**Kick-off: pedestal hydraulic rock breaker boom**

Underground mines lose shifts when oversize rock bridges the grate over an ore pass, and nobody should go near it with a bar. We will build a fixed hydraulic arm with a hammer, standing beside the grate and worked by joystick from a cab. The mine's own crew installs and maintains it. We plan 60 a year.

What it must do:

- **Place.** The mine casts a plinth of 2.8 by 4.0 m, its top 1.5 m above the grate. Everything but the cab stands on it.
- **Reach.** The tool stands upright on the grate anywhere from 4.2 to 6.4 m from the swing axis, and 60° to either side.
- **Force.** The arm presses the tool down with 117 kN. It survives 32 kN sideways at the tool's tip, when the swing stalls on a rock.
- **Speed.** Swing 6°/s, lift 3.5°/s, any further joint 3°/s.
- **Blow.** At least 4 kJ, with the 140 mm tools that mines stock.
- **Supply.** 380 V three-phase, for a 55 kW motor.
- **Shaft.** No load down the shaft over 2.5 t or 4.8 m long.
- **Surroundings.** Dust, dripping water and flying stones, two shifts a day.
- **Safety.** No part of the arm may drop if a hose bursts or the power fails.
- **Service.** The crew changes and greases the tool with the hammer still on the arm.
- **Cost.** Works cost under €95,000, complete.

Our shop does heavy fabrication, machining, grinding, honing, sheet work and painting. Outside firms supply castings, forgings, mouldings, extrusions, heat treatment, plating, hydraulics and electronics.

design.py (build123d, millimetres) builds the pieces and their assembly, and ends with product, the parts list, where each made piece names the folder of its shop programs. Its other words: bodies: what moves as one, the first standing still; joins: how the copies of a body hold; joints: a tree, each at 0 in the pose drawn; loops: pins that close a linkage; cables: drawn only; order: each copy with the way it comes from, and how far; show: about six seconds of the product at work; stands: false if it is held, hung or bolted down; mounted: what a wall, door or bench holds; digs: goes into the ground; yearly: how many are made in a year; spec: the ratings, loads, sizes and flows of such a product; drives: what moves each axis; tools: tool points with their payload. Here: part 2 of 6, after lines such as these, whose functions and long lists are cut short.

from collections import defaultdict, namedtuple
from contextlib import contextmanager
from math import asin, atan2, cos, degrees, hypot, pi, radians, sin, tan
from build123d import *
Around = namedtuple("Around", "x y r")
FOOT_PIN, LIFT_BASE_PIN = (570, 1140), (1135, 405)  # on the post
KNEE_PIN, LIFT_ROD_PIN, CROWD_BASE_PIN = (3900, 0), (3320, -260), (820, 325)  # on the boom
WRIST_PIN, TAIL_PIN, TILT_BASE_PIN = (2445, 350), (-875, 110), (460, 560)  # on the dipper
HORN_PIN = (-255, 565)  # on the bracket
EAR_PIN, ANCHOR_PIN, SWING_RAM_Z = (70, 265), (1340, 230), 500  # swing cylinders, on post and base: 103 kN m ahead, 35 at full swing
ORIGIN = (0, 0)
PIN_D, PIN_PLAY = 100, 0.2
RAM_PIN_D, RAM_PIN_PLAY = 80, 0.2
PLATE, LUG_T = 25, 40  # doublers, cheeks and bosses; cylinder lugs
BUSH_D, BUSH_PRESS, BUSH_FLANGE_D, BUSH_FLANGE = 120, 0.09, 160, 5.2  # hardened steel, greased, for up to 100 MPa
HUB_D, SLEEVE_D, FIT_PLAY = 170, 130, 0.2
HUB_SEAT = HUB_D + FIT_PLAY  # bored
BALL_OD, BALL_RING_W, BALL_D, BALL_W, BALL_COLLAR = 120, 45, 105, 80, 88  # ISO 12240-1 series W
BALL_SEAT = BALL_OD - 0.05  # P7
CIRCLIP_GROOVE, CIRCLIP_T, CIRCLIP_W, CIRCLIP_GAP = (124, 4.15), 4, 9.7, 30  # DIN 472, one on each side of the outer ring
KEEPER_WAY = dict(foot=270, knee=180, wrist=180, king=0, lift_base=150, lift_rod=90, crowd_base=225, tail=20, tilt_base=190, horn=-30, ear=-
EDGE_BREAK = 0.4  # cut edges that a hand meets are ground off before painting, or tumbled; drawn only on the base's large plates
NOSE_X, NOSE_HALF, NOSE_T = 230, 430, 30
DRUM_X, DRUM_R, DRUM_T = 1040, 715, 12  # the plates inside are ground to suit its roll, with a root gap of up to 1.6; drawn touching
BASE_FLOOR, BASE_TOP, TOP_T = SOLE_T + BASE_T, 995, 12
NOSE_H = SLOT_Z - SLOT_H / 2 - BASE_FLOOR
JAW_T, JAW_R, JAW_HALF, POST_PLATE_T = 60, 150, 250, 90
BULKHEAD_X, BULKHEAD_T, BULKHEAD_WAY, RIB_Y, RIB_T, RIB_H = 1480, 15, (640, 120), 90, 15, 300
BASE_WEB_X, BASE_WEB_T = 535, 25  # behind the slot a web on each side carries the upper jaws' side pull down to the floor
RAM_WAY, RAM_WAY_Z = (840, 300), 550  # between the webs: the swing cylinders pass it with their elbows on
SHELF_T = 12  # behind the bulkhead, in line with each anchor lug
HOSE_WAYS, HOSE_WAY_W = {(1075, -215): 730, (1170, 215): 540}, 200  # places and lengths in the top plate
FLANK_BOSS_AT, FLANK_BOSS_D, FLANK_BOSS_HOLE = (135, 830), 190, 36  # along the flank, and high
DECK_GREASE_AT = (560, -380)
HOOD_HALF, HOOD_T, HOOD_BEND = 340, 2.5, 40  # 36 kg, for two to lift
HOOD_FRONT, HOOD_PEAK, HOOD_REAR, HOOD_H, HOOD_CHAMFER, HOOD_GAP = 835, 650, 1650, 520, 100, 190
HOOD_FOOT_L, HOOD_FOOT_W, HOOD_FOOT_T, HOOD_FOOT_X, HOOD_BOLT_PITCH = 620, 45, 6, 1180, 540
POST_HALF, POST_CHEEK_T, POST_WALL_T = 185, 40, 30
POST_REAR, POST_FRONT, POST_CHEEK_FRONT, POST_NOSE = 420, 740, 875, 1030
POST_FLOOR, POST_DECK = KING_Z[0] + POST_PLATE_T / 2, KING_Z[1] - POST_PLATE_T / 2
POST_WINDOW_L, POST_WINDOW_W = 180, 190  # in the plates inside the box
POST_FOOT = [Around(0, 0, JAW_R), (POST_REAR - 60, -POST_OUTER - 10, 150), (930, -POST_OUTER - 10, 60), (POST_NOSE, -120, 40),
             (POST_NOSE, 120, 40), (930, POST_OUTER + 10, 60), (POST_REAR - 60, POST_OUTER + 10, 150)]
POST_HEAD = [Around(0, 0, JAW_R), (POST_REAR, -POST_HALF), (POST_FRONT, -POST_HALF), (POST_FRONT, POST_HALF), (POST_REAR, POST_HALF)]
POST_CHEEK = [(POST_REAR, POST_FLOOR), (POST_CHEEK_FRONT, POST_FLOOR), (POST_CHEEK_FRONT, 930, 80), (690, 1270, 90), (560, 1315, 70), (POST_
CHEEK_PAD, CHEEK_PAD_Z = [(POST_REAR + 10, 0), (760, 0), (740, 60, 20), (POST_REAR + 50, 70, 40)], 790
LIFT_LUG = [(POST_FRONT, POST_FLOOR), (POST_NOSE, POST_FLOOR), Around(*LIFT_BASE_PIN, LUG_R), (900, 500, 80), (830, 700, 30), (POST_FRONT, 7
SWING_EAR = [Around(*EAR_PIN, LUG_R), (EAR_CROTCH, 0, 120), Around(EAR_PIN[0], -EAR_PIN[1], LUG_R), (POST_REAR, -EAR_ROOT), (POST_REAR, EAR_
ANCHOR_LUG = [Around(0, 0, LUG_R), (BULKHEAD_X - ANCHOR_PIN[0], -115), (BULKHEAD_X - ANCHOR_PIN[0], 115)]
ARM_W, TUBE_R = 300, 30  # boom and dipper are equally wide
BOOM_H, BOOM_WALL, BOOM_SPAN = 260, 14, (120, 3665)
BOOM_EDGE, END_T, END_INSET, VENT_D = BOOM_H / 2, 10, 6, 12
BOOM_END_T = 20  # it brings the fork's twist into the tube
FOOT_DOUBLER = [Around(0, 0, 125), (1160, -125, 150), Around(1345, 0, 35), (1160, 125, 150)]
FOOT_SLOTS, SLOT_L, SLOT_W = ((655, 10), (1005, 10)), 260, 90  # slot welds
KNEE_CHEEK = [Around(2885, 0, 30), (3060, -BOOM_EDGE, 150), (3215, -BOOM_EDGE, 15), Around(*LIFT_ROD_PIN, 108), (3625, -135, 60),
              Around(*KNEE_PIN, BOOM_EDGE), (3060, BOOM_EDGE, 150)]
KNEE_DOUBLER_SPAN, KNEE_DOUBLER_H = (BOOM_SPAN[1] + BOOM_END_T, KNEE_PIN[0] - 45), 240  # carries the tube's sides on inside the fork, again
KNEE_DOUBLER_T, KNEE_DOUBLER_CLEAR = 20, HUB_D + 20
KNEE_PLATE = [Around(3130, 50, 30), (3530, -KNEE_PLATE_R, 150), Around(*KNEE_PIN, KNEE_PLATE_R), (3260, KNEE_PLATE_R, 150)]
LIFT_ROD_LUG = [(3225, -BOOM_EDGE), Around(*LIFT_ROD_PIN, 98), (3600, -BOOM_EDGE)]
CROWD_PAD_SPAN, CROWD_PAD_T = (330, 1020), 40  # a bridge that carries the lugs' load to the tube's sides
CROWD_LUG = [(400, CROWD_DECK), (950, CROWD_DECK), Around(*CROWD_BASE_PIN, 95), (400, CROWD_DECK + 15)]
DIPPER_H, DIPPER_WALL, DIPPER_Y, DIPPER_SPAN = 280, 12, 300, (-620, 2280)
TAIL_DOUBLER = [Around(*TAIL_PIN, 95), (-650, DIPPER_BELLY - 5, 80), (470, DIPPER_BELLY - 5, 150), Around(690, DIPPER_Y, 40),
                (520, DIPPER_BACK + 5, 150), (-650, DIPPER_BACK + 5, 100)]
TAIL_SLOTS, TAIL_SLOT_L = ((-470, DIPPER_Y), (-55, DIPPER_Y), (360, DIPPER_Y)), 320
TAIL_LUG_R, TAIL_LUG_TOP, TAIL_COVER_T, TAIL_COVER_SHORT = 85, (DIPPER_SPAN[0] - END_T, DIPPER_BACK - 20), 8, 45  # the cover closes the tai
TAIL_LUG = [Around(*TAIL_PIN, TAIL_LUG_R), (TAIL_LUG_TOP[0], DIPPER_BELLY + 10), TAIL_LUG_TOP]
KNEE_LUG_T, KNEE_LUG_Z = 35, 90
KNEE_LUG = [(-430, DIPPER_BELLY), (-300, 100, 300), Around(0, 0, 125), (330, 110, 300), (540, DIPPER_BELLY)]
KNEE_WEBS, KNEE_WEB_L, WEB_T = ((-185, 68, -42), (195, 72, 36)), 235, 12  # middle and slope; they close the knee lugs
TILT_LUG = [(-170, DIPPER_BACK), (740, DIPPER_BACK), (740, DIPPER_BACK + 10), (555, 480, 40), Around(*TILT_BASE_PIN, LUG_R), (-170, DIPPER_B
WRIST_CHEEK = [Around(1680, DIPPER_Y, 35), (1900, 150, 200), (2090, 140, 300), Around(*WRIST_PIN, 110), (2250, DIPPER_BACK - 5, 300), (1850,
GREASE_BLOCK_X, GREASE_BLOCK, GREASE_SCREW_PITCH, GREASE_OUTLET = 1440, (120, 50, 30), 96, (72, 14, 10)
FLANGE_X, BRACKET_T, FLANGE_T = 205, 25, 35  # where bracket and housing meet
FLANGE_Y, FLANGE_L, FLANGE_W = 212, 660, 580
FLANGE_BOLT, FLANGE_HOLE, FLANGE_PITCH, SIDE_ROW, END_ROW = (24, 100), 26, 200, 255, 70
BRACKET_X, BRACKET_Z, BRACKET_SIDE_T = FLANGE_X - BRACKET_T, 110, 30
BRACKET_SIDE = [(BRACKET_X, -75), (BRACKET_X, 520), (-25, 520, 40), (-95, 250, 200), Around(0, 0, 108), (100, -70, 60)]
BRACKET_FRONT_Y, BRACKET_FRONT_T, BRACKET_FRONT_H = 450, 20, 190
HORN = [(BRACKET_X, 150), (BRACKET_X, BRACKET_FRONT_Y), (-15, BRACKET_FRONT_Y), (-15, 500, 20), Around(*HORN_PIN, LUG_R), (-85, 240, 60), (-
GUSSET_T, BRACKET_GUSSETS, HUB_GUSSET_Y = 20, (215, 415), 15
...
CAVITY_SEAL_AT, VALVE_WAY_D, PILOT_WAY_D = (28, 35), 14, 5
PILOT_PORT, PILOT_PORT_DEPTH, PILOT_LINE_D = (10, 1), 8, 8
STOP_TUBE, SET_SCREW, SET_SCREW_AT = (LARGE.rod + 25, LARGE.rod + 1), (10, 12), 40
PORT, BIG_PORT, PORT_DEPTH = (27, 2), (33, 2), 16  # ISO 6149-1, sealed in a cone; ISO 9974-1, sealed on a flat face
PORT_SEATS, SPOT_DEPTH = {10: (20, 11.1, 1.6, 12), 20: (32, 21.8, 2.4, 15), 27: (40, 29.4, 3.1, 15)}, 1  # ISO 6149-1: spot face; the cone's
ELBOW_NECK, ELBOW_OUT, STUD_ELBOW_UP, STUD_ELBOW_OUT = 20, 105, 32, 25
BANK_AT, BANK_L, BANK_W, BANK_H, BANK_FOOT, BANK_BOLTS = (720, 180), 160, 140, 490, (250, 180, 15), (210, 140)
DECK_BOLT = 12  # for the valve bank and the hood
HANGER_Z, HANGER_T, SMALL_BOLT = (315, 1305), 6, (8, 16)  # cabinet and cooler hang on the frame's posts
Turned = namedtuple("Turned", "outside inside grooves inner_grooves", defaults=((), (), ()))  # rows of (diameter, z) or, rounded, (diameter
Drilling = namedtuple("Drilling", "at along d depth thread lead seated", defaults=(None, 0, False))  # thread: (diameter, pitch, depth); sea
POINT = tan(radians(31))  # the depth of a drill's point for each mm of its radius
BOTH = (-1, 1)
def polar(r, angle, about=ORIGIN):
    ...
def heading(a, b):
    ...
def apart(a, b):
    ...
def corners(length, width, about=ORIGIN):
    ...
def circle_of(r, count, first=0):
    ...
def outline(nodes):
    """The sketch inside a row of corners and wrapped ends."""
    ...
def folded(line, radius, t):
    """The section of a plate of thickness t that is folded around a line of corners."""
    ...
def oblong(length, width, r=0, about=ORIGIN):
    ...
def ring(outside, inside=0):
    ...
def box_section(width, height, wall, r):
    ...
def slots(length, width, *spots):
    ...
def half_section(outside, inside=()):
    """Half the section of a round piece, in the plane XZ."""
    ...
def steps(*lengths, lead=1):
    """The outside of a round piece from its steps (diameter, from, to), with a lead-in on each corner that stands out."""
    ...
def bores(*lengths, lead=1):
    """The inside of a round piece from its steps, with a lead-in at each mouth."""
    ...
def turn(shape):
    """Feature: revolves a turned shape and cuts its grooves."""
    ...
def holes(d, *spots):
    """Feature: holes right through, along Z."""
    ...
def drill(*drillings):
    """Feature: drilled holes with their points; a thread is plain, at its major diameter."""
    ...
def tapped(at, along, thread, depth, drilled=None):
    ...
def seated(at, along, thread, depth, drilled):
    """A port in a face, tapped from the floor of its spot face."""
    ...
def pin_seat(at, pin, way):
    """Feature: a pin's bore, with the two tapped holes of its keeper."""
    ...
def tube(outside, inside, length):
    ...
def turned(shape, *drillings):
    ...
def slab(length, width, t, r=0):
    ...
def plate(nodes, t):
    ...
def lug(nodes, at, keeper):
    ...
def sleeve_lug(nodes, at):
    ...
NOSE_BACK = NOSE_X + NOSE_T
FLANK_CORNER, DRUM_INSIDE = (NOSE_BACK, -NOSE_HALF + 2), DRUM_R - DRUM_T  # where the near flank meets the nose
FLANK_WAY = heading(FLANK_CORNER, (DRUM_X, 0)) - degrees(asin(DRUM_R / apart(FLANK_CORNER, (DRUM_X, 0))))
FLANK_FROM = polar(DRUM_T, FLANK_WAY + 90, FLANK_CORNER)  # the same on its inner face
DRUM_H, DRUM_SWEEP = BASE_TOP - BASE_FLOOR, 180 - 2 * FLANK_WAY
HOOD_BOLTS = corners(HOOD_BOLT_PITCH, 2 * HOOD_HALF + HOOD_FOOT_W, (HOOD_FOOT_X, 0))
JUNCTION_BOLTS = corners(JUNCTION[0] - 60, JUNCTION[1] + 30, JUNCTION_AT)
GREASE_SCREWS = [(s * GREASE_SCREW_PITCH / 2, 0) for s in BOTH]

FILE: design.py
def make_nose_wall():
    return slab(NOSE_H, 2 * NOSE_HALF, NOSE_T)


def make_jaw():
    with BuildPart() as part:
        extrude(outline([Around(0, 0, JAW_R), (NOSE_X, -JAW_HALF), (NOSE_X, JAW_HALF)]), JAW_T)
        holes(PIN_D, ORIGIN)
    return part.part


def make_base_rib():
    return slab(BULKHEAD_X - NOSE_BACK, RIB_H, RIB_T)


def make_base_web():
    """Between the ribs and a flank; its square edge and the slanting flank form the groove for their weld."""
    inner, outer = RIB_Y + RIB_T / 2, round((FLANK_FROM[0] - BASE_WEB_X) * tan(radians(FLANK_WAY)) - FLANK_FROM[1], 1)
    with BuildPart() as part:
        extrude(outline([(inner, BASE_FLOOR), (outer, BASE_FLOOR), (outer, BASE_TOP - TOP_T), (inner, BASE_TOP - TOP_T)]), BASE_WEB_T)
        extrude(slots(*RAM_WAY, (0, RAM_WAY_Z)), BASE_WEB_T, mode=Mode.SUBTRACT)
    return part.part


def make_bulkhead():
    half = round((DRUM_INSIDE**2 - (BULKHEAD_X + BULKHEAD_T - DRUM_X) ** 2) ** 0.5 - FIT_PLAY / 2, 1)
    with BuildPart() as part:
        extrude(oblong(DRUM_H - TOP_T, 2 * half), BULKHEAD_T)
        extrude(slots(*BULKHEAD_WAY, *[(0, s * (half - 110)) for s in BOTH]), BULKHEAD_T, mode=Mode.SUBTRACT)
    return part.part


def make_anchor_shelf():
    back = BULKHEAD_X + BULKHEAD_T
    with BuildPart() as part:
        with BuildSketch():
            with Locations((DRUM_X, 0)):
                Circle(DRUM_INSIDE - FIT_PLAY / 2)
            split(bisect_by=Plane.YZ.offset(back))
        extrude(amount=SHELF_T)
    return part.part


def make_anchor_lug():
    return lug(ANCHOR_LUG, ORIGIN, "anchor")


def make_top_plate():
    half = -FLANK_FROM[1] - 2
    with BuildPart() as part:
        extrude(outline([(NOSE_BACK, -half), Around(DRUM_X, 0, DRUM_INSIDE - FIT_PLAY / 2), (NOSE_BACK, half)]), TOP_T)
        for at, length in HOSE_WAYS.items():
            extrude(slots(length, HOSE_WAY_W, at), TOP_T, mode=Mode.SUBTRACT)
        chamfer(part.edges().filter_by(Plane.XY), EDGE_BREAK)
        holes(DECK_BOLT, *HOOD_BOLTS, *corners(*BANK_BOLTS, BANK_AT))
        holes(SMALL_BOLT[0], *JUNCTION_BOLTS, *[(DECK_GREASE_AT[0] + x, DECK_GREASE_AT[1]) for x, _ in GREASE_SCREWS])
    return part.part


def make_flank_boss():
    return tube(FLANK_BOSS_D, FLANK_BOSS_HOLE, 20)


HOOD_ROOF = [(HOOD_REAR - HOOD_T, HOOD_GAP), (HOOD_REAR - HOOD_T, HOOD_H - HOOD_CHAMFER), (HOOD_REAR - HOOD_CHAMFER, HOOD_H - HOOD_T), (HOOD_PEAK, HOOD_H - HOOD_T)]


def make_hood_side():
    with BuildPart() as part:
        extrude(outline([(HOOD_FRONT, 0), (HOOD_REAR, 0), (HOOD_REAR, HOOD_H - HOOD_CHAMFER + 2, HOOD_BEND), (HOOD_REAR - HOOD_CHAMFER + 2, HOOD_H, HOOD_BEND),
                         (HOOD_PEAK, HOOD_H), (HOOD_PEAK, HOOD_H - 15), (HOOD_FRONT, HOOD_H - 115, 60)]), HOOD_T)
    return part.part


def make_hood_roof():
    with BuildPart() as part:
        extrude(folded(HOOD_ROOF, HOOD_BEND, HOOD_T), 2 * (HOOD_HALF - HOOD_T))
    return part.part


def make_hood_foot():
    with BuildPart() as part:
        extrude(oblong(HOOD_FOOT_L, HOOD_FOOT_W, 3), HOOD_FOOT_T)
        holes(13.5, (-HOOD_BOLT_PITCH / 2, 0), (HOOD_BOLT_PITCH / 2, 0))
    return part.part


# ================================================================ swing post
def post_plate(nodes):
    with BuildPart() as part:
        extrude(outline(nodes), POST_PLATE_T)
        holes(BUSH_D, ORIGIN)
        extrude(oblong(POST_WINDOW_L, POST_WINDOW_W, 60, ((POST_REAR + POST_FRONT) / 2, 0)), POST_PLATE_T, mode=Mode.SUBTRACT)
    return part.part


def make_post_foot():
    return post_plate(POST_FOOT)


def make_post_head():
    return post_plate(POST_HEAD)


def make_post_cheek():
    with BuildPart() as part:
        extrude(outline(POST_CHEEK), POST_CHEEK_T)
        holes(PIN_D, FOOT_PIN)
    return part.part


def make_post_wall():
    return slab(2 * POST_HALF, POST_DECK - POST_FLOOR, POST_WALL_T)


def make_cheek_pad():
    return plate(CHEEK_PAD, POST_PLATE_T)


def make_lift_lug():
    return lug(LIFT_LUG, LIFT_BASE_PIN, "lift_base")


def make_swing_ear():
    with BuildPart() as part:
        extrude(outline(SWING_EAR), LUG_T)
        for s in BOTH:
            pin_seat((EAR_PIN[0], s * EAR_PIN[1]), RAM_PIN_D, s * KEEPER_WAY["ear"])
    return part.part


# ================================================================ boom and dipper
def hollow_section(width, height, wall, r, length, *drillings):
    with BuildPart() as part:
        extrude(box_section(width, height, wall, r), length)
        drill(*drillings)
    return part.part


def end_plate(height, t):
    with BuildPart() as part:
        extrude(oblong(ARM_W - 2 * END_INSET, height - 2 * END_INSET, TUBE_R - END_INSET), t)
        holes(max(VENT_D, t), (0, -height / 2 + 40))
    return part.part


def make_boom_tube():
    return hollow_section(ARM_W, BOOM_H, BOOM_WALL, TUBE_R, BOOM_SPAN[1] - BOOM_SPAN[0])


def make_boom_end_plate():
    return end_plate(BOOM_H, BOOM_END_T)


def make_foot_doubler():
    with BuildPart() as part:
        extrude(outline(FOOT_DOUBLER), PLATE)
        holes(HUB_SEAT, ORIGIN)
        extrude(slots(SLOT_L, SLOT_W, *FOOT_SLOTS), PLATE, mode=Mode.SUBTRACT)
    return part.part


def make_knee_cheek():
    with BuildPart() as part:
        extrude(outline(KNEE_CHEEK), PLATE)
        holes(PIN_D, KNEE_PIN)
        holes(RAM_PIN_D, LIFT_ROD_PIN)
    return part.part


def make_knee_plate():
    with BuildPart() as part:
        extrude(outline(KNEE_PLATE), PLATE)
        holes(PIN_D, KNEE_PIN)
    return part.part


def make_knee_doubler():
    start, end = KNEE_DOUBLER_SPAN
    with BuildPart() as part:
        extrude(oblong(end - start, KNEE_DOUBLER_H, about=((start + end) / 2, 0)), KNEE_DOUBLER_T)
        holes(KNEE_DOUBLER_CLEAR, KNEE_PIN)
    return part.part


def make_lift_rod_lug():
    return sleeve_lug(LIFT_ROD_LUG, LIFT_ROD_PIN)


def make_crowd_pad():
    return slab(CROWD_PAD_SPAN[1] - CROWD_PAD_SPAN[0], ARM_W - 10, CROWD_PAD_T, 40)


def make_crowd_lug():
    return lug(CROWD_LUG, CROWD_BASE_PIN, "crowd_base")


DIPPER_TAPS = [tapped((0, DIPPER_H / 2, GREASE_BLOCK_X + x - DIPPER_SPAN[0]), (0, -1, 0), (8, 1.25), DIPPER_WALL + 3) for x, _ in GREASE_SCREWS]
TAIL_SLOPE = heading(TAIL_PIN, TAIL_LUG_TOP) - degrees(asin(TAIL_LUG_R / apart(TAIL_PIN, TAIL_LUG_TOP)))
TAIL_COVER_L = round((apart(TAIL_PIN, TAIL_LUG_TOP) ** 2 - TAIL_LUG_R**2) ** 0.5) - TAIL_COVER_SHORT


def make_dipper_tube():
    return hollow_section(ARM_W, DIPPER_H, DIPPER_WALL, TUBE_R, DIPPER_SPAN[1] - DIPPER_SPAN[0], *DIPPER_TAPS)


def make_dipper_end_plate():
    return end_plate(DIPPER_H, END_T)


def make_tail_doubler():
    with BuildPart() as part:
        extrude(outline(TAIL_DOUBLER), PLATE)
        holes(RAM_PIN_D, TAIL_PIN)
        extrude(slots(TAIL_SLOT_L, SLOT_W, *TAIL_SLOTS), PLATE, mode=Mode.SUBTRACT)
    return part.part


def make_tail_lug():
    return sleeve_lug(TAIL_LUG, TAIL_PIN)


def make_tail_cover():
    return slab(TAIL_COVER_L, ARM_W, TAIL_COVER_T)


def make_knee_lug():
    with BuildPart() as part:
        extrude(outline(KNEE_LUG), KNEE_LUG_T)
        holes(HUB_SEAT, ORIGIN)
    return part.part


def make_knee_web():
    return slab(KNEE_WEB_L, 2 * KNEE_LUG_Z, WEB_T)


def make_tilt_lug():
    return lug(TILT_LUG, TILT_BASE_PIN, "tilt_base")


def make_wrist_cheek():
    with BuildPart() as part:
        extrude(outline(WRIST_CHEEK), PLATE)
        holes(PIN_D, WRIST_PIN)
    return part.part


# ================================================================ tilt bracket
# Flanges lie across the tool's axis, with X toward the viewer.
FLANGE_BOLTS = [*((s * SIDE_ROW, FLANGE_Y + k * FLANGE_PITCH) for s in BOTH for k in (-1.5, -0.5, 0.5, 1.5)), *corners(2 * END_ROW, 3 * FLANGE_PITCH, (0, FLANGE_Y))]


def make_bracket_plate():
    with BuildPart() as part:
        extrude(oblong(FLANGE_W, FLANGE_L, 15, (0, FLANGE_Y)), BRACKET_T)
        holes(FLANGE_HOLE, *FLANGE_BOLTS)
    return part.part


def make_bracket_side():
    with BuildPart() as part:
        extrude(outline(BRACKET_SIDE), BRACKET_SIDE_T)
        holes(HUB_SEAT, ORIGIN)
    return part.part


def make_bracket_front():
    return slab(BRACKET_FRONT_H, 2 * BRACKET_Z, BRACKET_FRONT_T)


def make_horn():
    return lug(HORN, HORN_PIN, "horn")


def gusset(length, height):
    return plate([(0, 0), (length, 0), (length, 12), (15, height), (0, height)], GUSSET_T)


def make_bracket_gusset():
    return gusset(*BRACKET_GUSSET)


def make_hub_gusset():
    return gusset(*HUB_GUSSET)


# ================================================================ hammer housing
BODY_REAR = TOOL_Y - BODY_W / 2 - BODY_BACK
GAS_VALVE_AT, ADJUSTERS_AT = (BODY_TOP + GAS_VALVE_Z, TOOL_Y + VALVE_Y), (CYLINDER_TOP + ADJUSTER_SLOT_Z, TOOL_Y + VALVE_Y)
LOCK_PINS_AT = [(TOOL_PIN_AT, TOOL_Y + s * LOCK_PIN_Y) for s in BOTH]
LINER_SPAN = (FLANGE_X + UPPER_PADS * PAD_T, BOX_END - LOWER_PADS * PAD_T)
GUARD = [(BOX_END, BOX_REAR + BOX_T - GUARD_T), (GUARD_TO, BOX_REAR + BOX_T - GUARD_T), (GUARD_FROM + 10, BOX_BELLY + 10)]
TIES = corners(2 * TIE_AT, 2 * TIE_AT)
FRONT_HATCHES = [(TOOL_PIN_HATCH, TOOL_PIN_AT, s * TOOL_PIN_X) for s in BOTH]  # diameter, along the hammer, across it
REAR_HATCHES = [*FRONT_HATCHES, *((GREASE_HATCH, x, 0) for x in TOOL_GREASE_AT)]
REAR_LINER_SPAN = (FRONT_HEAD_TOP + 1, LINER_SPAN[1])


def strip(span, width, t, ways, tabs=()):
    """A strip along the hammer, with its hatches, and tabs that reach into the side liners."""
    with BuildPart() as part:
        extrude(oblong(span[1] - span[0], width, about=(sum(span) / 2, 0)), t)
        for x in tabs:
            extrude(oblong(LINER_TAB, width + 2 * (LINER_T - 1), about=(x, 0)), t)
        for d, *at in ways:
            holes(d, tuple(at))
    return part.part


def hatches(t):
    """Feature: the ways in to the gas valve, the adjusters and the lock pins."""
    holes(GAS_HATCH_D, GAS_VALVE_AT)
    extrude(slots(*ADJUSTER_SLOT, ADJUSTERS_AT), t, mode=Mode.SUBTRACT)
    holes(LOCK_HOLE, *LOCK_PINS_AT)


def make_housing_flange():
    rear, front = BODY_REAR - PAD_T, TOOL_Y + BOX_HALF
    with BuildPart() as part:
        extrude(oblong(FLANGE_W, FLANGE_L, 15, (0, FLANGE_Y)), FLANGE_T)
        extrude(oblong(2 * BOX_HALF, front - rear, about=(0, (front + rear) / 2)), FLANGE_T, mode=Mode.SUBTRACT)
        holes(FLANGE_HOLE, *FLANGE_BOLTS)
    return part.part


def make_housing_side():
    with BuildPart() as part:
        extrude(outline(HOUSING_SIDE), BOX_T)
        hatches(BOX_T)
    return part.part


def make_housing_front():
    return strip((BOX_TOP, BOX_END), 2 * BOX_HALF, BOX_T, FRONT_HATCHES)


def make_wear_plate():
    return strip((WEAR_PLATE_FROM, BOX_END), WEAR_PLATE_W, BOX_T, FRONT_HATCHES)

def make_housing_back():
    return slab(BACK_PLATE_L, 2 * BOX_HALF, BOX_T)


def make_housing_guard():
    with BuildPart() as part:
        extrude(folded(GUARD, GUARD_BEND, GUARD_T), 2 * BOX_HALF)
        for d, x, z in REAR_HATCHES:
            extrude(Plane((x, GUARD[0][1], BOX_HALF + z), z_dir=(0, 1, 0)) * ring(d), GUARD_T, mode=Mode.SUBTRACT)
    return part.part


def make_housing_foot():
    with BuildPart() as part:
        extrude(oblong(BOX_FOOT_W, BOX_FOOT_L, 20, (0, BOX_FOOT_Y)), BOX_FOOT_T)
        holes(TOOL_HOLE, (0, TOOL_Y))
    return part.part


def make_short_rib():
    return gusset(HOUSING_RIBS["short"][1], HOUSING_RIB_H)


def make_long_rib():
    return gusset(HOUSING_RIBS["long"][1], HOUSING_RIB_H)


def make_name_plate():
    return slab(*NAME_PLATE, 6)


def make_upper_buffer():
    """Buffers stand in oil and grease."""
    with BuildPart() as part:
        extrude(oblong(2 * BOX_HALF, BODY_W + BODY_BACK + 2 * PAD_T, 6, (0, -BODY_BACK / 2)), PAD_T)
        holes(TIE_POCKET, *TIES)
    return part.part


def make_lower_buffer():
    with BuildPart() as part:
        extrude(oblong(2 * BOX_HALF, 2 * BOX_HALF, 12), PAD_T)
        holes(TOOL_HOLE, ORIGIN)
    return part.part


def make_back_pad():
    return slab(BACK_PAD_L, BODY_W, PAD_T)


def make_side_liner():
    rear, step, front = BODY_REAR + 1, FRONT_HEAD_TOP, TOOL_Y + BOX_HALF - 1
    with BuildPart() as part:
        extrude(outline([(LINER_SPAN[0], rear), (step, rear), (step + 60, TOOL_Y - BOX_HALF + 1), (LINER_SPAN[1], TOOL_Y - BOX_HALF + 1),
                         (LINER_SPAN[1], front), (LINER_SPAN[0], front)]), LINER_T)
        for side, tabs in ((1, FRONT_TABS), (-1, REAR_TABS)):
            for x in tabs:
                extrude(oblong(LINER_TAB + LINER_TAB_PLAY, 2 * LINER_T + LINER_TAB_PLAY, about=(x, TOOL_Y + side * BOX_HALF)), LINER_T, mode=Mode.SUBTRACT)
        hatches(LINER_T)
    return part.part


def make_front_liner():
    return strip(LINER_SPAN, BODY_W, LINER_T, FRONT_HATCHES, FRONT_TABS)


def make_rear_liner():
    return strip(REAR_LINER_SPAN, BODY_W, LINER_T, REAR_HATCHES, REAR_TABS)


# ================================================================ hammer body
DOWN, UP, FORWARD, INWARD, OUTWARD = (0, 0, 1), (0, 0, -1), (0, 1, 0), (-1, 0, 0), (1, 0, 0)
BODY_HALF = BODY_W / 2
BACK_FACE = -BODY_HALF - BODY_BACK
RELIEF_Z = sum(RELIEF_AT) / 2 - RETAINER_FLANGE_L  # from the cylinder's ends
ACCU_SCREWS, SHELL_SCREWS = circle_of(ACCU_BOLT_R, ACCU_BOLTS), circle_of(ACCU_BOLT_R, ACCU_BOLTS, 180 / ACCU_BOLTS)


def plugged(at, along, d, depth):
    return Drilling(at, along, d, depth, (*PLUGS[d], PLUG_DEPTH + 3))


def valve_port(at, along, depth):
    return tapped(at, along, VALVE_PORT, PLUG_DEPTH + 3, depth)


def flange_cone(stem):
    outside, inside = RETAINER_FLANGES[stem]
    return (outside - inside) / 2 * POINT


def flange_seat(stem, z, way):
    """In a head; the through bolts clamp the retainer's flange between it and the cylinder."""
    return Drilling((0, 0, z), way, RETAINER_FLANGES[stem][0], RETAINER_FLANGE_L - flange_cone(stem) - RETAINER_NIP, lead=SEAT_LEAD)


def retainer_seat(z, way):
    """In the cylinder, stepped so that the inner O-ring passes the drain without touching it."""
    step = SEAT_STEP + ((RETAINER_STEP[0] - RETAINER_D) / 2 - SEAT_LEAD) * POINT
    return [Drilling((0, 0, z), way, RETAINER_STEP[0], SEAT_STEP, lead=SEAT_LEAD), Drilling((0, 0, z + way[2] * step), way, RETAINER_D, RETAINER_IN - step, lead=SEAT_LEAD)]


BACK_HEAD_BORES = [Drilling((0, 0, BACK_HEAD_L), UP, GAS_CHAMBER_D, GAS_CHAMBER), flange_seat(UPPER_STEM, BACK_HEAD_L, UP)]
BACK_HEAD_PLUGGED = [plugged((0, BACK_FACE, GAS_VALVE_Z), FORWARD, PILOT_D, 135)]
GAS_VALVE_SEAT = valve_port((BODY_HALF, VALVE_Y, GAS_VALVE_Z), INWARD, BODY_HALF + 5)
BACK_HEAD_HOLES = [*(Drilling((x, y, 0), DOWN, TIE_HOLE, BACK_HEAD_L + 2) for x, y in TIES), *(tapped((x, y, 0), DOWN, *BODY_EYE) for x, y in BODY_EYES), GAS_VALVE_SEAT]
CYLINDER_BORES = [Drilling((0, 0, 0), DOWN, LAND_D, CYLINDER_L + 2), Drilling((0, 0, 0), DOWN, CHAMBER_D, UPPER_CHAMBER), *retainer_seat(0, DOWN),
                  Drilling((0, 0, CYLINDER_L), UP, CHAMBER_D, LOWER_CHAMBER), *retainer_seat(CYLINDER_L, UP)]
VALVE_BORES = [Drilling((0, VALVE_Y, 0), DOWN, d, depth, lead=lead)
               for d, depth, lead in ((SPOOL_D, SPOOL_SPAN[1], 0), (SPOOL_COLLAR_D, SPOOL_COLLAR[1] + PILOT_ROOM, 0), (PLUG_D, PLUG_L, SEAT_LEAD))]
CYLINDER_PLUGGED = [
    plugged((-GALLERY_X, VALVE_Y, 0), DOWN, GALLERY_D, DRAIN_Z + 10),  # tank gallery
    plugged((-RELIEF_X, VALVE_Y, CYLINDER_L), UP, GALLERY_D, CYLINDER_L - DRAIN_Z),  # tank gallery, lower part
    plugged((GALLERY_X, VALVE_Y, 0), DOWN, GALLERY_D, PILOT_GALLERY_STEP),  # pilot gallery
    plugged((0, BACK_FACE, UPPER_Z), FORWARD, GALLERY_D, 130),  # valve to upper chamber
    plugged((-BODY_HALF, VALVE_Y, VENT_Z), OUTWARD, PILOT_D, BODY_HALF - 20),  # vent over the spool's collar
    plugged((BODY_HALF, VALVE_Y, PILOT_Z), INWARD, PILOT_D, BODY_HALF - 20),  # pilot under the collar
    plugged((-GALLERY_X, BACK_FACE, DRAIN_Z), FORWARD, PILOT_D, CROSS_DEPTH),  # piston's waist to tank gallery
    *(plugged((GALLERY_X, BACK_FACE, z), FORWARD, PILOT_D, CROSS_DEPTH) for z in SENSE_Z),  # main bore to pilot gallery
    *(plugged((-x, BACK_FACE, z), FORWARD, PILOT_D, RELIEF_DEPTH) for x, z in ((GALLERY_X, RELIEF_Z), (RELIEF_X, CYLINDER_L - RELIEF_Z))),  # retainers' drains to tank gallery
]
HAMMER_PORTS = [tapped((x, BACK_FACE, z), FORWARD, BIG_PORT, PORT_DEPTH + 2, BODY_BACK + 2) for x, z in ((0, INLET_Z), (-GALLERY_X, OUTLET_Z))]  # ISO 9974-1, in the ground rear face
ADJUSTER_SEATS = [valve_port((-BODY_HALF, VALVE_Y, TANK_Z), OUTWARD, BODY_HALF - 20),  # valve to tank gallery; its needle sets the rate of blows
                  valve_port((BODY_HALF, VALVE_Y, STROKE_ADJUSTER_Z), INWARD, BODY_HALF - GALLERY_X + 12)]  # its needle crosses the pilot gallery, and delays the spool
CYLINDER_HOLES = [*(Drilling((x, y, z), way, TIE_HOLE, CYLINDER_L / 2 + 2) for x, y in TIES for z, way in ((0, DOWN), (CYLINDER_L, UP))),
                  Drilling((0, VALVE_Y, SPOOL_SPAN[1]), DOWN, SPOOL_BORE, SUPPLY_Z - SPOOL_SPAN[1] + 12),  # pressure gallery
                  Drilling((GALLERY_X, VALVE_Y, PILOT_GALLERY_STEP), DOWN, PASSAGE_D, SENSE_Z[1] + 8 - PILOT_GALLERY_STEP),  # pilot gallery, narrow part
                  Drilling((0, BACK_FACE, SUPPLY_Z), FORWARD, SUPPLY_D, 130),  # accumulator to lower chamber
                  *(tapped((x, BACK_FACE, SUPPLY_Z + z), FORWARD, (ACCU_SCREW[0], 2), 26) for x, z in ACCU_SCREWS)]
FRONT_HEAD_BORES = [Drilling((0, 0, 0), DOWN, IMPACT_BORE, FRONT_HEAD_L + 2), flange_seat(LOWER_STEM, 0, DOWN),
                    Drilling((0, 0, FRONT_HEAD_L), UP, TOOL_BUSH_D, FRONT_HEAD_TOP + FRONT_HEAD_L - THRUST_TOP, lead=SEAT_LEAD)]
LOCK_PIN_SEATS = [Drilling((BODY_HALF, s * LOCK_PIN_Y, TOOL_PIN_AT - FRONT_HEAD_TOP), INWARD, LOCK_PIN_D, BODY_W + 2) for s in BOTH]
BUSH_PIN_SEATS = [Drilling((BUSH_PIN_AT[0], -BODY_HALF, x + BUSH_PIN_AT[1] - FRONT_HEAD_TOP), FORWARD, LOCK_PIN_D, BODY_W + 2) for x in TOOL_BUSHES_AT]
TOOL_GREASE_WAYS = [tapped((0, -BODY_HALF, x - FRONT_HEAD_TOP), FORWARD, CONE_NIPPLE, 10, BODY_HALF - TOOL_BUSH_D / 2 + 3) for x in TOOL_GREASE_AT]
FRONT_HEAD_HOLES = [*(tapped((x, y, 0), DOWN, (TIE_D, TIE_PITCH), TIE_IN + 4) for x, y in TIES),
                    *(Drilling((s * TOOL_PIN_X, -BODY_HALF, TOOL_PIN_AT - FRONT_HEAD_TOP), FORWARD, TOOL_PIN_D + 1, BODY_W + 2) for s in BOTH)]


def block(back, length, *drillings, lead=0):
    with BuildPart() as part:
        extrude(oblong(BODY_W, BODY_W + back, BODY_R, (0, -back / 2)), length)
        for side in range(0, 360, 90) if lead else ():
            split(bisect_by=Plane((*polar(BODY_HALF, side), length - lead), z_dir=(*polar(-1, side), -1)))
        drill(*drillings)
    return part.part


def make_back_head():
    return block(BODY_BACK, BACK_HEAD_L, *BACK_HEAD_BORES, *BACK_HEAD_HOLES, *BACK_HEAD_PLUGGED)


def make_hammer_cylinder():
    """Its ports open straight into the bore, without ring galleries"""
    return block(BODY_BACK, CYLINDER_L, *CYLINDER_BORES, *VALVE_BORES, *CYLINDER_HOLES, *CYLINDER_PLUGGED, *HAMMER_PORTS, *ADJUSTER_SEATS)


def make_front_head():
    return block(0, FRONT_HEAD_L, *FRONT_HEAD_BORES, *FRONT_HEAD_HOLES, *LOCK_PIN_SEATS, *BUSH_PIN_SEATS, *TOOL_GREASE_WAYS, lead=BODY_LEAD)


TIE_L = TIE_OUT + FRONT_HEAD_TOP - BODY_TOP + TIE_IN


def make_through_bolt():
    return tube(TIE_D, 0, TIE_L)


STRIKER_NOSE_FROM = STRIKER_L - STRIKER_NOSE[1]
STRIKER = Turned([(STRIKER_LEAD[0], 0), (UPPER_STEM - HAMMER_PLAY, STRIKER_LEAD[1]), (UPPER_STEM - HAMMER_PLAY, STRIKER_LANDS[0]), *steps((LAND_D - HAMMER_PLAY, *STRIKER_LANDS)),
                  (LOWER_STEM - HAMMER_PLAY, STRIKER_LANDS[1]), (LOWER_STEM - HAMMER_PLAY, STRIKER_NOSE_FROM - STRIKER_TAPER), (STRIKER_NOSE[0], STRIKER_NOSE_FROM),
                  *steps((STRIKER_NOSE[0], STRIKER_NOSE_FROM, STRIKER_L), lead=2)[-2:]],
                 grooves=[(LOWER_STEM, *STRIKER_WAIST), *((LAND_D - 3, z, z + 3) for z in STRIKER_RINGS)])

STRIKER_TAP = tapped((0, 0, 0), DOWN, *STRIKER_EYE)


def make_hammer_piston():
    return turned(STRIKER, STRIKER_TAP)


def retainer_shape(stem):
    """The upper one shuts the nitrogen in as well; the lower one has a wiper, and the pocket that brakes the piston."""
    (flange_d, face_d), flange, (step_d, step), bore = RETAINER_FLANGES[stem], RETAINER_FLANGE_L, RETAINER_STEP, stem + HAMMER_PLAY
    body = steps((flange_d - HAMMER_PLAY, 0, flange), (step_d - HAMMER_PLAY, flange, step), (RETAINER_D - HAMMER_PLAY, step, RETAINER_L))
    outside = [(face_d, 0), (flange_d - HAMMER_PLAY, flange_cone(stem) - HAMMER_PLAY / 2 * POINT), *body[2:]]
    rings = [(RETAINER_D - 2 * CORD_GROOVE, *RETAINER_RING_AT), (step_d - 2 * CORD_GROOVE, *DRAIN_RING_AT)]
    seals = [(stem + 2 * ROD_SEAL_H, *STEM_SEAL_AT), (stem + 2 * ROD_SEAL_H, *BUFFER_SEAL_AT), (stem + 2 * RELIEF_H, *RELIEF_AT)]
    if stem == UPPER_STEM:
        return Turned(outside, bores((bore, 0, RETAINER_L)), [*rings, (flange_d - 2 * CORD_GROOVE, *GAS_RING_AT)], [(stem + 2 * ROD_SEAL_H, *GAS_SEAL_AT), *seals])
    floor = RETAINER_L - CUSHION_L
    return Turned(outside, bores((stem + WIPER_MOUTH, 0, WIPER_AT[1]), (bore, WIPER_AT[1], floor), (CUSHION_D, floor, RETAINER_L)), rings, [(stem + 2 * WIPER_H, *WIPER_AT), *seals])


CUSHION_D = LAND_D - HAMMER_PLAY + CUSHION_PLAY
RELIEF_HOLES = [Drilling((s * RETAINER_D / 2, 0, sum(RELIEF_AT) / 2), (-s, 0, 0), RELIEF_HOLE, (RETAINER_D - UPPER_STEM) / 2) for s in BOTH]


def make_upper_retainer():
    return turned(retainer_shape(UPPER_STEM), *RELIEF_HOLES)


def make_lower_retainer():
    return turned(retainer_shape(LOWER_STEM), *RELIEF_HOLES)


SPOOL = Turned(steps((SPOOL_TOP_D - VALVE_PLAY, SPOOL_SPAN[0], SPOOL_COLLAR[0]), (SPOOL_COLLAR_D - VALVE_PLAY, *SPOOL_COLLAR), (SPOOL_D - VALVE_PLAY, SPOOL_COLLAR[1], SPOOL_SPAN[1]), lead=0.5),
               [(SPOOL_BORE, z) for z in SPOOL_SPAN], [(SPOOL_WAIST_D, *SPOOL_GROOVE)])
HOLDING_HOLES = [Drilling((s * SPOOL_D / 2, 0, HOLDING_HOLE_Z), (-s, 0, 0), HOLDING_HOLE_D, (SPOOL_D - SPOOL_BORE) / 2 + 2) for s in BOTH]
VALVE_PLUG = Turned(steps((PLUG_D - 2 * CORD_GROOVE, *PLUG_RING_AT), (PLUG_D - VALVE_PLAY, PLUG_RING_AT[1], PLUG_L), lead=0.5),
                    bores((0, 0, SPOOL_SPAN[0] - SPOOL_STROKE - 2), (SPOOL_TOP_D, SPOOL_SPAN[0] - SPOOL_STROKE - 2, PLUG_L), lead=0.5))


def make_spool():
    return turned(SPOOL, *HOLDING_HOLES)


def make_valve_plug():
    return turned(VALVE_PLUG)


TOOL_BUSH = Turned(steps((TOOL_BUSH_D + BUSH_PRESS, 0, TOOL_BUSH_L), lead=2), bores((TOOL_D + TOOL_PLAY, 0, TOOL_BUSH_L), lead=2), inner_grooves=[(TOOL_D + 6, *BUSH_GROOVE)])
BUSH_FEED = Drilling((0, -TOOL_BUSH_D / 2 - 1, sum(BUSH_GROOVE) / 2), FORWARD, BUSH_FEED_D, (TOOL_BUSH_D - TOOL_D) / 2 + 2)
BUSH_SLOT_W = LOCK_PIN_D + BUSH_PIN_PLAY
BUSH_SLOT_DEPTH, BUSH_SLOT_FROM = TOOL_BUSH_D / 2 - BUSH_PIN_AT[0] + BUSH_SLOT_W / 2, BUSH_PIN_AT[1] - BUSH_SLOT_W / 2
THRUST_CONE = (TOOL_BUSH_D - IMPACT_BORE - 2) / 2 * POINT
THRUST_RING = Turned([(IMPACT_BORE + 2, -THRUST_CONE), (TOOL_BUSH_D - FIT_PLAY, -FIT_PLAY / 2 * POINT), *steps((TOOL_BUSH_D - FIT_PLAY, 0, THRUST_L))[-2:]],
                     bores((THRUST_RECESS[0], -THRUST_CONE, THRUST_RECESS[1]), (THRUST_BORE, THRUST_RECESS[1], THRUST_L)))
TOOL_PIN = Turned(steps((TOOL_PIN_D, 0, TOOL_PIN_L), lead=3))


def make_tool_bush():
    with BuildPart() as part:
        turn(TOOL_BUSH)
        extrude(Plane.XY.offset(BUSH_SLOT_FROM) * oblong(2 * BUSH_SLOT_DEPTH, TOOL_BUSH_D, about=(TOOL_BUSH_D / 2, 0)), BUSH_SLOT_W, mode=Mode.SUBTRACT)
        drill(BUSH_FEED)
    return part.part


def make_thrust_ring():
    return turned(THRUST_RING)


def make_tool_pin():
    return turned(TOOL_PIN)


def make_tool():
    flat = Plane.XZ * Rot(0, 0, 90) * slots(TOOL_DROP + TOOL_PIN_D + 3, TOOL_PIN_D + 2, *[(TOOL_PIN_AT - TOOL_TOP - TOOL_DROP / 2 + 1.5, s * TOOL_PIN_X) for s in BOTH])
    with BuildPart() as part:
        revolve(half_section([*steps((TOOL_HEAD[0], 0, TOOL_HEAD[1]), (TOOL_D, TOOL_HEAD[1], TOOL_L), lead=3)[:-2], (TOOL_D, TOOL_L - TOOL_POINT), (TOOL_TIP, TOOL_L)]), Axis.Z)
        extrude(flat, TOOL_D, both=True, mode=Mode.SUBTRACT)
    return part.part


def dish(floor, inward=0):
    """The hollow of a shell, open toward +Z, on which the diaphragm lies; or a face so far inside it."""
    narrower = 2 * inward * tan(atan2(ACCU_DEPTH, (ACCU_ROOM - ACCU_FLOOR_D) / 2) / 2)
    return [(ACCU_FLOOR_D - narrower, floor + inward, ACCU_DISH_R - inward), (ACCU_ROOM - narrower, floor + ACCU_DEPTH + inward, ACCU_LIP_R + inward)]


BEAD_FLOOR = ACCU_BODY_H + ACCU_SPIGOT
OIL_SHELL = Turned(steps((ACCU_D, 0, ACCU_BODY_H), (BEAD_ROOM[1] - HAMMER_PLAY, ACCU_BODY_H, BEAD_FLOOR), (BEAD_ROOM[0], BEAD_FLOOR, ACCU_LIP)),
                   [*bores((ACCU_RING_BORE + 2 * CORD, 0, CORD_GROOVE), (SUPPLY_D, CORD_GROOVE, OIL_FLOOR), lead=0.5), *dish(OIL_FLOOR)])
GAS_SHELL = Turned(steps((ACCU_D, 0, ACCU_COVER_H), lead=2),
                   [(0, 0), (0, GAS_FLOOR), (ACCU_RING_BORE, GAS_FLOOR), *dish(GAS_FLOOR), (BEAD_ROOM[1], GAS_FLOOR + ACCU_DEPTH), *bores((BEAD_ROOM[1], 0, ACCU_COVER_H))[-2:]])
GAS_PORT = valve_port((0, 0, 0), DOWN, GAS_FLOOR + 2)
SHELL_TAPS = [tapped((x, y, ACCU_BODY_H), UP, (SHELL_SCREW[0], 2), SHELL_TAP) for x, y in SHELL_SCREWS]


def accumulator_holes(height, screws):
    return [Drilling((x, y, 0), DOWN, ACCU_SCREW[0] + 1.5, height + 2) for x, y in screws]


def make_accumulator_body():
    return turned(OIL_SHELL, *accumulator_holes(ACCU_BODY_H, ACCU_SCREWS), *SHELL_TAPS)


def make_accumulator_cover():
    return turned(GAS_SHELL, GAS_PORT, *accumulator_holes(ACCU_COVER_H, ACCU_SCREWS + SHELL_SCREWS))


def make_diaphragm():
    """The gas lays it against the body's dish, and its flat middle over the port. Its rim is pinched on the lip, and its bead squeezed round it."""
    inside, outside, r = BEAD_ROOM[0] - DIAPHRAGM_SQUEEZE, BEAD_ROOM[1] + DIAPHRAGM_SQUEEZE, 2.5
    with BuildPart() as part:
        revolve(half_section([(0, -ACCU_DEPTH), *dish(-ACCU_DEPTH), (inside, 0, 1), (inside, -BEAD_H, r), (outside, -BEAD_H, r), (outside, DIAPHRAGM_T, r)],
                             [(0, DIAPHRAGM_T - ACCU_DEPTH), *dish(-ACCU_DEPTH, DIAPHRAGM_T)]), Axis.Z)
    return part.part


# ================================================================ cylinders
def oil_way(size, angle, offset, z):
    """A port's drilling through the barrel's wall."""
    return Drilling((*polar(size.outside / 2 + 1, 90 + angle, polar(offset, angle)), z), (*polar(-1, 90 + angle), 0), OIL_D, size.wall + 14)


def barrel_length(ram):
    return ram.head - BARREL_SHORT - BARREL_FROM


def barrel_ports(ram):
    return [oil_way(ram.size, ram.cap_port, ram.size.offset, CAP_PORT_X + ram.cushion - BARREL_FROM), oil_way(ram.size, ram.pipe_port, -ram.size.offset, ram.head - HEAD_PORT_BACK - BARREL_FROM)]


def seal_mouth(size):
    return size.bore + 2 * SEAL_LEAD * tan(radians(SEAL_LEAD_ANGLE))


def barrel_shape(ram):
    size, length = ram.size, barrel_length(ram)
    return Turned([(size.outside, 0), (size.outside, length)], [(size.bore, 0), (size.bore, length - SEAL_LEAD), (seal_mouth(size), length)])


def barrel(ram):
    return turned(barrel_shape(ram), *barrel_ports(ram))


def make_lift_barrel():
    return barrel(LIFT_RAM)


def make_crowd_barrel():
    return barrel(CROWD_RAM)


def make_tilt_barrel():
    return barrel(TILT_RAM)


def make_swing_barrel():
    return barrel(SWING_RAM)


PISTON_HOME = BARREL_FROM + CAP_SPIGOT
ROD_TAP = tapped((0, 0, 0), DOWN, (PISTON_BOLT[0], 4), 60)


def rod_length(ram):
    return ram.closed - ROD_EYE_L - (PISTON_HOME + ram.cushion + PISTON_L - PISTON_SEAT)


def rod(ram):
    return turned(Turned(steps((ram.size.rod, 0, rod_length(ram)), lead=ROD_LEAD)), ROD_TAP)


def make_lift_rod():
    return rod(LIFT_RAM)


def make_crowd_rod():
    return rod(CROWD_RAM)


def make_tilt_rod():
    return rod(TILT_RAM)


def make_swing_rod():
    return rod(SWING_RAM)


def stop_length(ram):
    return ram.head - GLAND_L - PISTON_HOME - ram.cushion - PISTON_L - ram.stroke


STOP_TUBE_TAP = tapped((STOP_TUBE[0] / 2, 0, SET_SCREW_AT), INWARD, (SET_SCREW[0], 1.5), SET_SCREW[1] + 4)


def stop_tube(ram):
    """Keeps piston and gland apart at full stroke."""
    with BuildPart() as part:
        extrude(ring(*STOP_TUBE), stop_length(ram))
        drill(STOP_TUBE_TAP)
    return part.part


def make_lift_stop_tube():
    return stop_tube(LIFT_RAM)


def make_crowd_stop_tube():
    return stop_tube(CROWD_RAM)


EYE_SEAT = Drilling((0, 0, EYE_T / 2), UP, BALL_SEAT, EYE_T + 2, lead=1)
CIRCLIP_GROOVES = [(BALL_RING_W / 2, BALL_RING_W / 2 + CIRCLIP_GROOVE[1]), (-BALL_RING_W / 2 - CIRCLIP_GROOVE[1], -BALL_RING_W / 2)]


def eye_seat():
    """Feature: the seat of a spherical bearing, between the grooves of its circlips."""
    drill(EYE_SEAT)
    for z, _ in CIRCLIP_GROOVES:
        extrude(Plane.XY.offset(z) * ring(CIRCLIP_GROOVE[0]), CIRCLIP_GROOVE[1], mode=Mode.SUBTRACT)


def make_circlip():
    with BuildPart() as part:
        extrude(ring(CIRCLIP_GROOVE[0], CIRCLIP_GROOVE[0] - 2 * CIRCLIP_W), CIRCLIP_T)
        extrude(oblong(BALL_OD, CIRCLIP_GAP, about=(BALL_OD / 2, 0)), CIRCLIP_T, mode=Mode.SUBTRACT)
        holes(4, *(polar(BALL_OD / 2 - 4, side * 20) for side in BOTH))
    return part.part


CAP_EYE = [Around(0, 0, EYE_R), (CAP_EYE_L, -CAP_EYE_W / 2), (CAP_EYE_L, CAP_EYE_W / 2)]


def make_cap_eye():
    with BuildPart() as part:
        extrude(outline(CAP_EYE), EYE_T / 2, both=True)
        eye_seat()
    return part.part


def rod_eye(size):
    """Cast, and friction welded to its rod over the whole section; the neck's fillet and the weld's bead, which fills the rod's chamfer, are left out"""
    rim = 2 * EYE_R - EYE_T * tan(radians(ROD_EYE_DRAFT))
    with BuildPart() as part:
        turn(Turned([(rim, -EYE_T / 2, ROD_EYE_EDGE), (2 * EYE_R, 0), (rim, EYE_T / 2, ROD_EYE_EDGE)]))
        with BuildSketch(Plane.YZ.offset(ROD_EYE_NECK[0])):
            Ellipse(ROD_EYE_ROOT[0] / 2, ROD_EYE_ROOT[1] / 2)
        with BuildSketch(Plane.YZ.offset(ROD_EYE_NECK[1])):
            Circle(size.rod / 2)
        loft()
        extrude(Plane.YZ.offset(ROD_EYE_NECK[1]) * ring(size.rod), ROD_EYE_L - ROD_EYE_NECK[1])
        eye_seat()
    return part.part


def make_large_rod_eye():
    return rod_eye(LARGE)


def make_small_rod_eye():
    return rod_eye(SMALL)


def cap_shape(size):
    return Turned(steps((size.outside, 0, CAP_T), (size.bore - FIT_PLAY, CAP_T, CAP_T + CAP_SPIGOT), lead=2))


def make_large_cap():
    return turned(cap_shape(LARGE))


def make_small_cap():
    return turned(cap_shape(SMALL))


def gland_screws(size):
    return circle_of(size.bolt_r, size.screws, 180 / size.screws)


def head_ring_shape(size):
    seat, mouth = HEAD_RING_L - HEAD_RING_LAP, seal_mouth(size)
    inside = bores((mouth, 0, seat), (size.outside + HEAD_RING_PLAY, seat, HEAD_RING_L))
    return Turned(steps((size.head, 0, HEAD_RING_L), lead=3), [(mouth, 0), (size.bore, SEAL_LEAD), (size.bore, seat - SEAL_LEAD), *inside[2:]])


def head_ring_taps(size):
    return [tapped((x, y, 0), DOWN, (GLAND_SCREW[0], 1.75), 24) for x, y in gland_screws(size)]


def make_large_head_ring():
    return turned(head_ring_shape(LARGE), *head_ring_taps(LARGE))


def make_small_head_ring():
    return turned(head_ring_shape(SMALL), *head_ring_taps(SMALL))

def gland_shape(size):
    return Turned(steps((size.rod + 36, 0, GLAND_BOSS), (size.head, GLAND_BOSS, GLAND_FLANGE), (size.bore - GLAND_PLAY, GLAND_FLANGE, GLAND_SPIGOT), (GLAND_NOSE_D[size], GLAND_SPIGOT, GLAND_L)),
                  bores((size.rod + WIPER_MOUTH, 0, WIPER_AT[1]), (size.rod + ROD_PLAY, WIPER_AT[1], GLAND_L)), [(size.bore - 2 * CORD_GROOVE, *STATIC_SEAL_AT)],
                  [(size.rod + 2 * WIPER_H, *WIPER_AT), *((size.rod + 2 * ROD_SEAL_H, *span) for span in ROD_SEALS_AT)])


def gland_holes(size):
    return [Drilling((x, y, GLAND_BOSS), DOWN, 13.5, GLAND_FLANGE - GLAND_BOSS + 1) for x, y in gland_screws(size)]


def make_large_gland():
    return turned(gland_shape(LARGE), *gland_holes(LARGE))


def make_small_gland():
    return turned(gland_shape(SMALL), *gland_holes(SMALL))


def piston_shape(size):
    seat = PISTON_L - PISTON_SEAT
    return Turned(steps((size.bore - PISTON_WAIST, 0, PISTON_RELIEF), (size.bore - PISTON_PLAY, PISTON_RELIEF, PISTON_L)),
                  bores((PISTON_POCKET[0], 0, PISTON_POCKET[1]), (PISTON_BOLT[0] + 1, PISTON_POCKET[1], seat), (size.rod + 0.1, seat, PISTON_L)),
                  [(size.bore - 2 * PISTON_SEAL_H, *PISTON_SEAL_AT), *((size.bore - 2 * GUIDE_H, *span) for span in GUIDES_AT)], [(size.rod + 2 * CORD_GROOVE, *ROD_RING_AT)])


def make_large_piston():
    return turned(piston_shape(LARGE))


def make_small_piston():
    return turned(piston_shape(SMALL))


COLLAR_FACE, WAIST_R = -SWING_RAM.cushion, (SMALL.bore - PISTON_WAIST) / 2
ORIFICE = [Drilling((WAIST_R, 0, COLLAR_FACE + ORIFICE_AT), INWARD, *ORIFICE_MOUTH),
           Drilling((WAIST_R - ORIFICE_MOUTH[1], 0, COLLAR_FACE + ORIFICE_AT), INWARD, ORIFICE_D, WAIST_R - ORIFICE_MOUTH[1] - PISTON_POCKET[0] / 2 + 1)]


def swing_piston_shape():
    shape, groove = piston_shape(SMALL), COLLAR_FACE + CUSHION_RING_AT
    return shape._replace(outside=steps((SMALL.bore - PISTON_PLAY, COLLAR_FACE, PISTON_L)), inside=[*bores((COLLAR_BORE, COLLAR_FACE, 0))[:2], (COLLAR_BORE, 0), *shape.inside],
                          grooves=[*shape.grooves, (2 * WAIST_R, COLLAR_FACE + CUSHION_COLLAR, PISTON_RELIEF), (CUSHION_GROOVE[0], groove, groove + CUSHION_GROOVE[1])])


def make_swing_piston():
    return turned(swing_piston_shape(), *ORIFICE)


def make_cushion_ring():
    """Its hooked joint keeps the ends out of the port; drawn as a plain gap"""
    with BuildPart() as part:
        extrude(ring(SMALL.bore, CUSHION_RING[0]), CUSHION_RING[1])
        extrude(oblong(SMALL.bore / 2, CUSHION_RING_GAP, about=(SMALL.bore / 2, 0)), CUSHION_RING[1], mode=Mode.SUBTRACT)
    return part.part


def valve_seats(size):
    """The holding valve's cavity, the port that opens it, and the port tapped from its hose side."""
    crown, middle = size.outside / 2, size.block_l / 2
    cavity = seated((size.block_w / 2, crown + HOLDING_VALVE_H, middle), INWARD, CAVITY_THREAD, PLUG_DEPTH + 3, CAVITY_CORE)
    return cavity, *(seated((x, crown + y, size.block_l), UP, PILOT_PORT, PILOT_PORT_DEPTH + 2, PILOT_PORT_DEPTH + 4) for x, y in (PILOT_AT, TAPPING_AT))


def hose_port(size):
    return seated((0, size.outside / 2 + size.block, size.block_l / 2), (0, -1, 0), PORT, PORT_DEPTH + 3, PORT_DEPTH + 9)


def port_block_holes(size):
    port = hose_port(size)
    if size is SMALL:
        return [port, Drilling(port.at, port.along, OIL_D, size.block + 2)]
    cavity, *pilots = valve_seats(size)
    return [port, cavity, *pilots, Drilling(port.at, port.along, VALVE_WAY_D, size.block - SPOT_DEPTH - HOLDING_VALVE_H),
            Drilling((size.offset, size.outside / 2 - 8, size.block_l / 2), FORWARD, VALVE_WAY_D, HOLDING_VALVE_H + 8),
            *(Drilling(pilot.at, UP, PILOT_WAY_D, size.block_l / 2 - 4) for pilot in pilots), *(Drilling(cavity.at, INWARD, *land) for land in CAVITY_LANDS)]


def port_block(size):
    with BuildPart() as part:
        with BuildSketch():
            Rectangle(size.block_w, size.outside / 2 + size.block, align=(Align.CENTER, Align.MIN))
            Circle(size.outside / 2, mode=Mode.SUBTRACT)
        extrude(amount=size.block_l)
        drill(*port_block_holes(size))
    return part.part


def make_large_port_block():
    return port_block(LARGE)


def make_small_port_block():
    return port_block(SMALL)


def make_tilt_port_block():
    return port_block(HELD)


def pipe_height(size):
    return size.outside / 2 + size.block - SPOT_DEPTH + STUD_ELBOW_UP
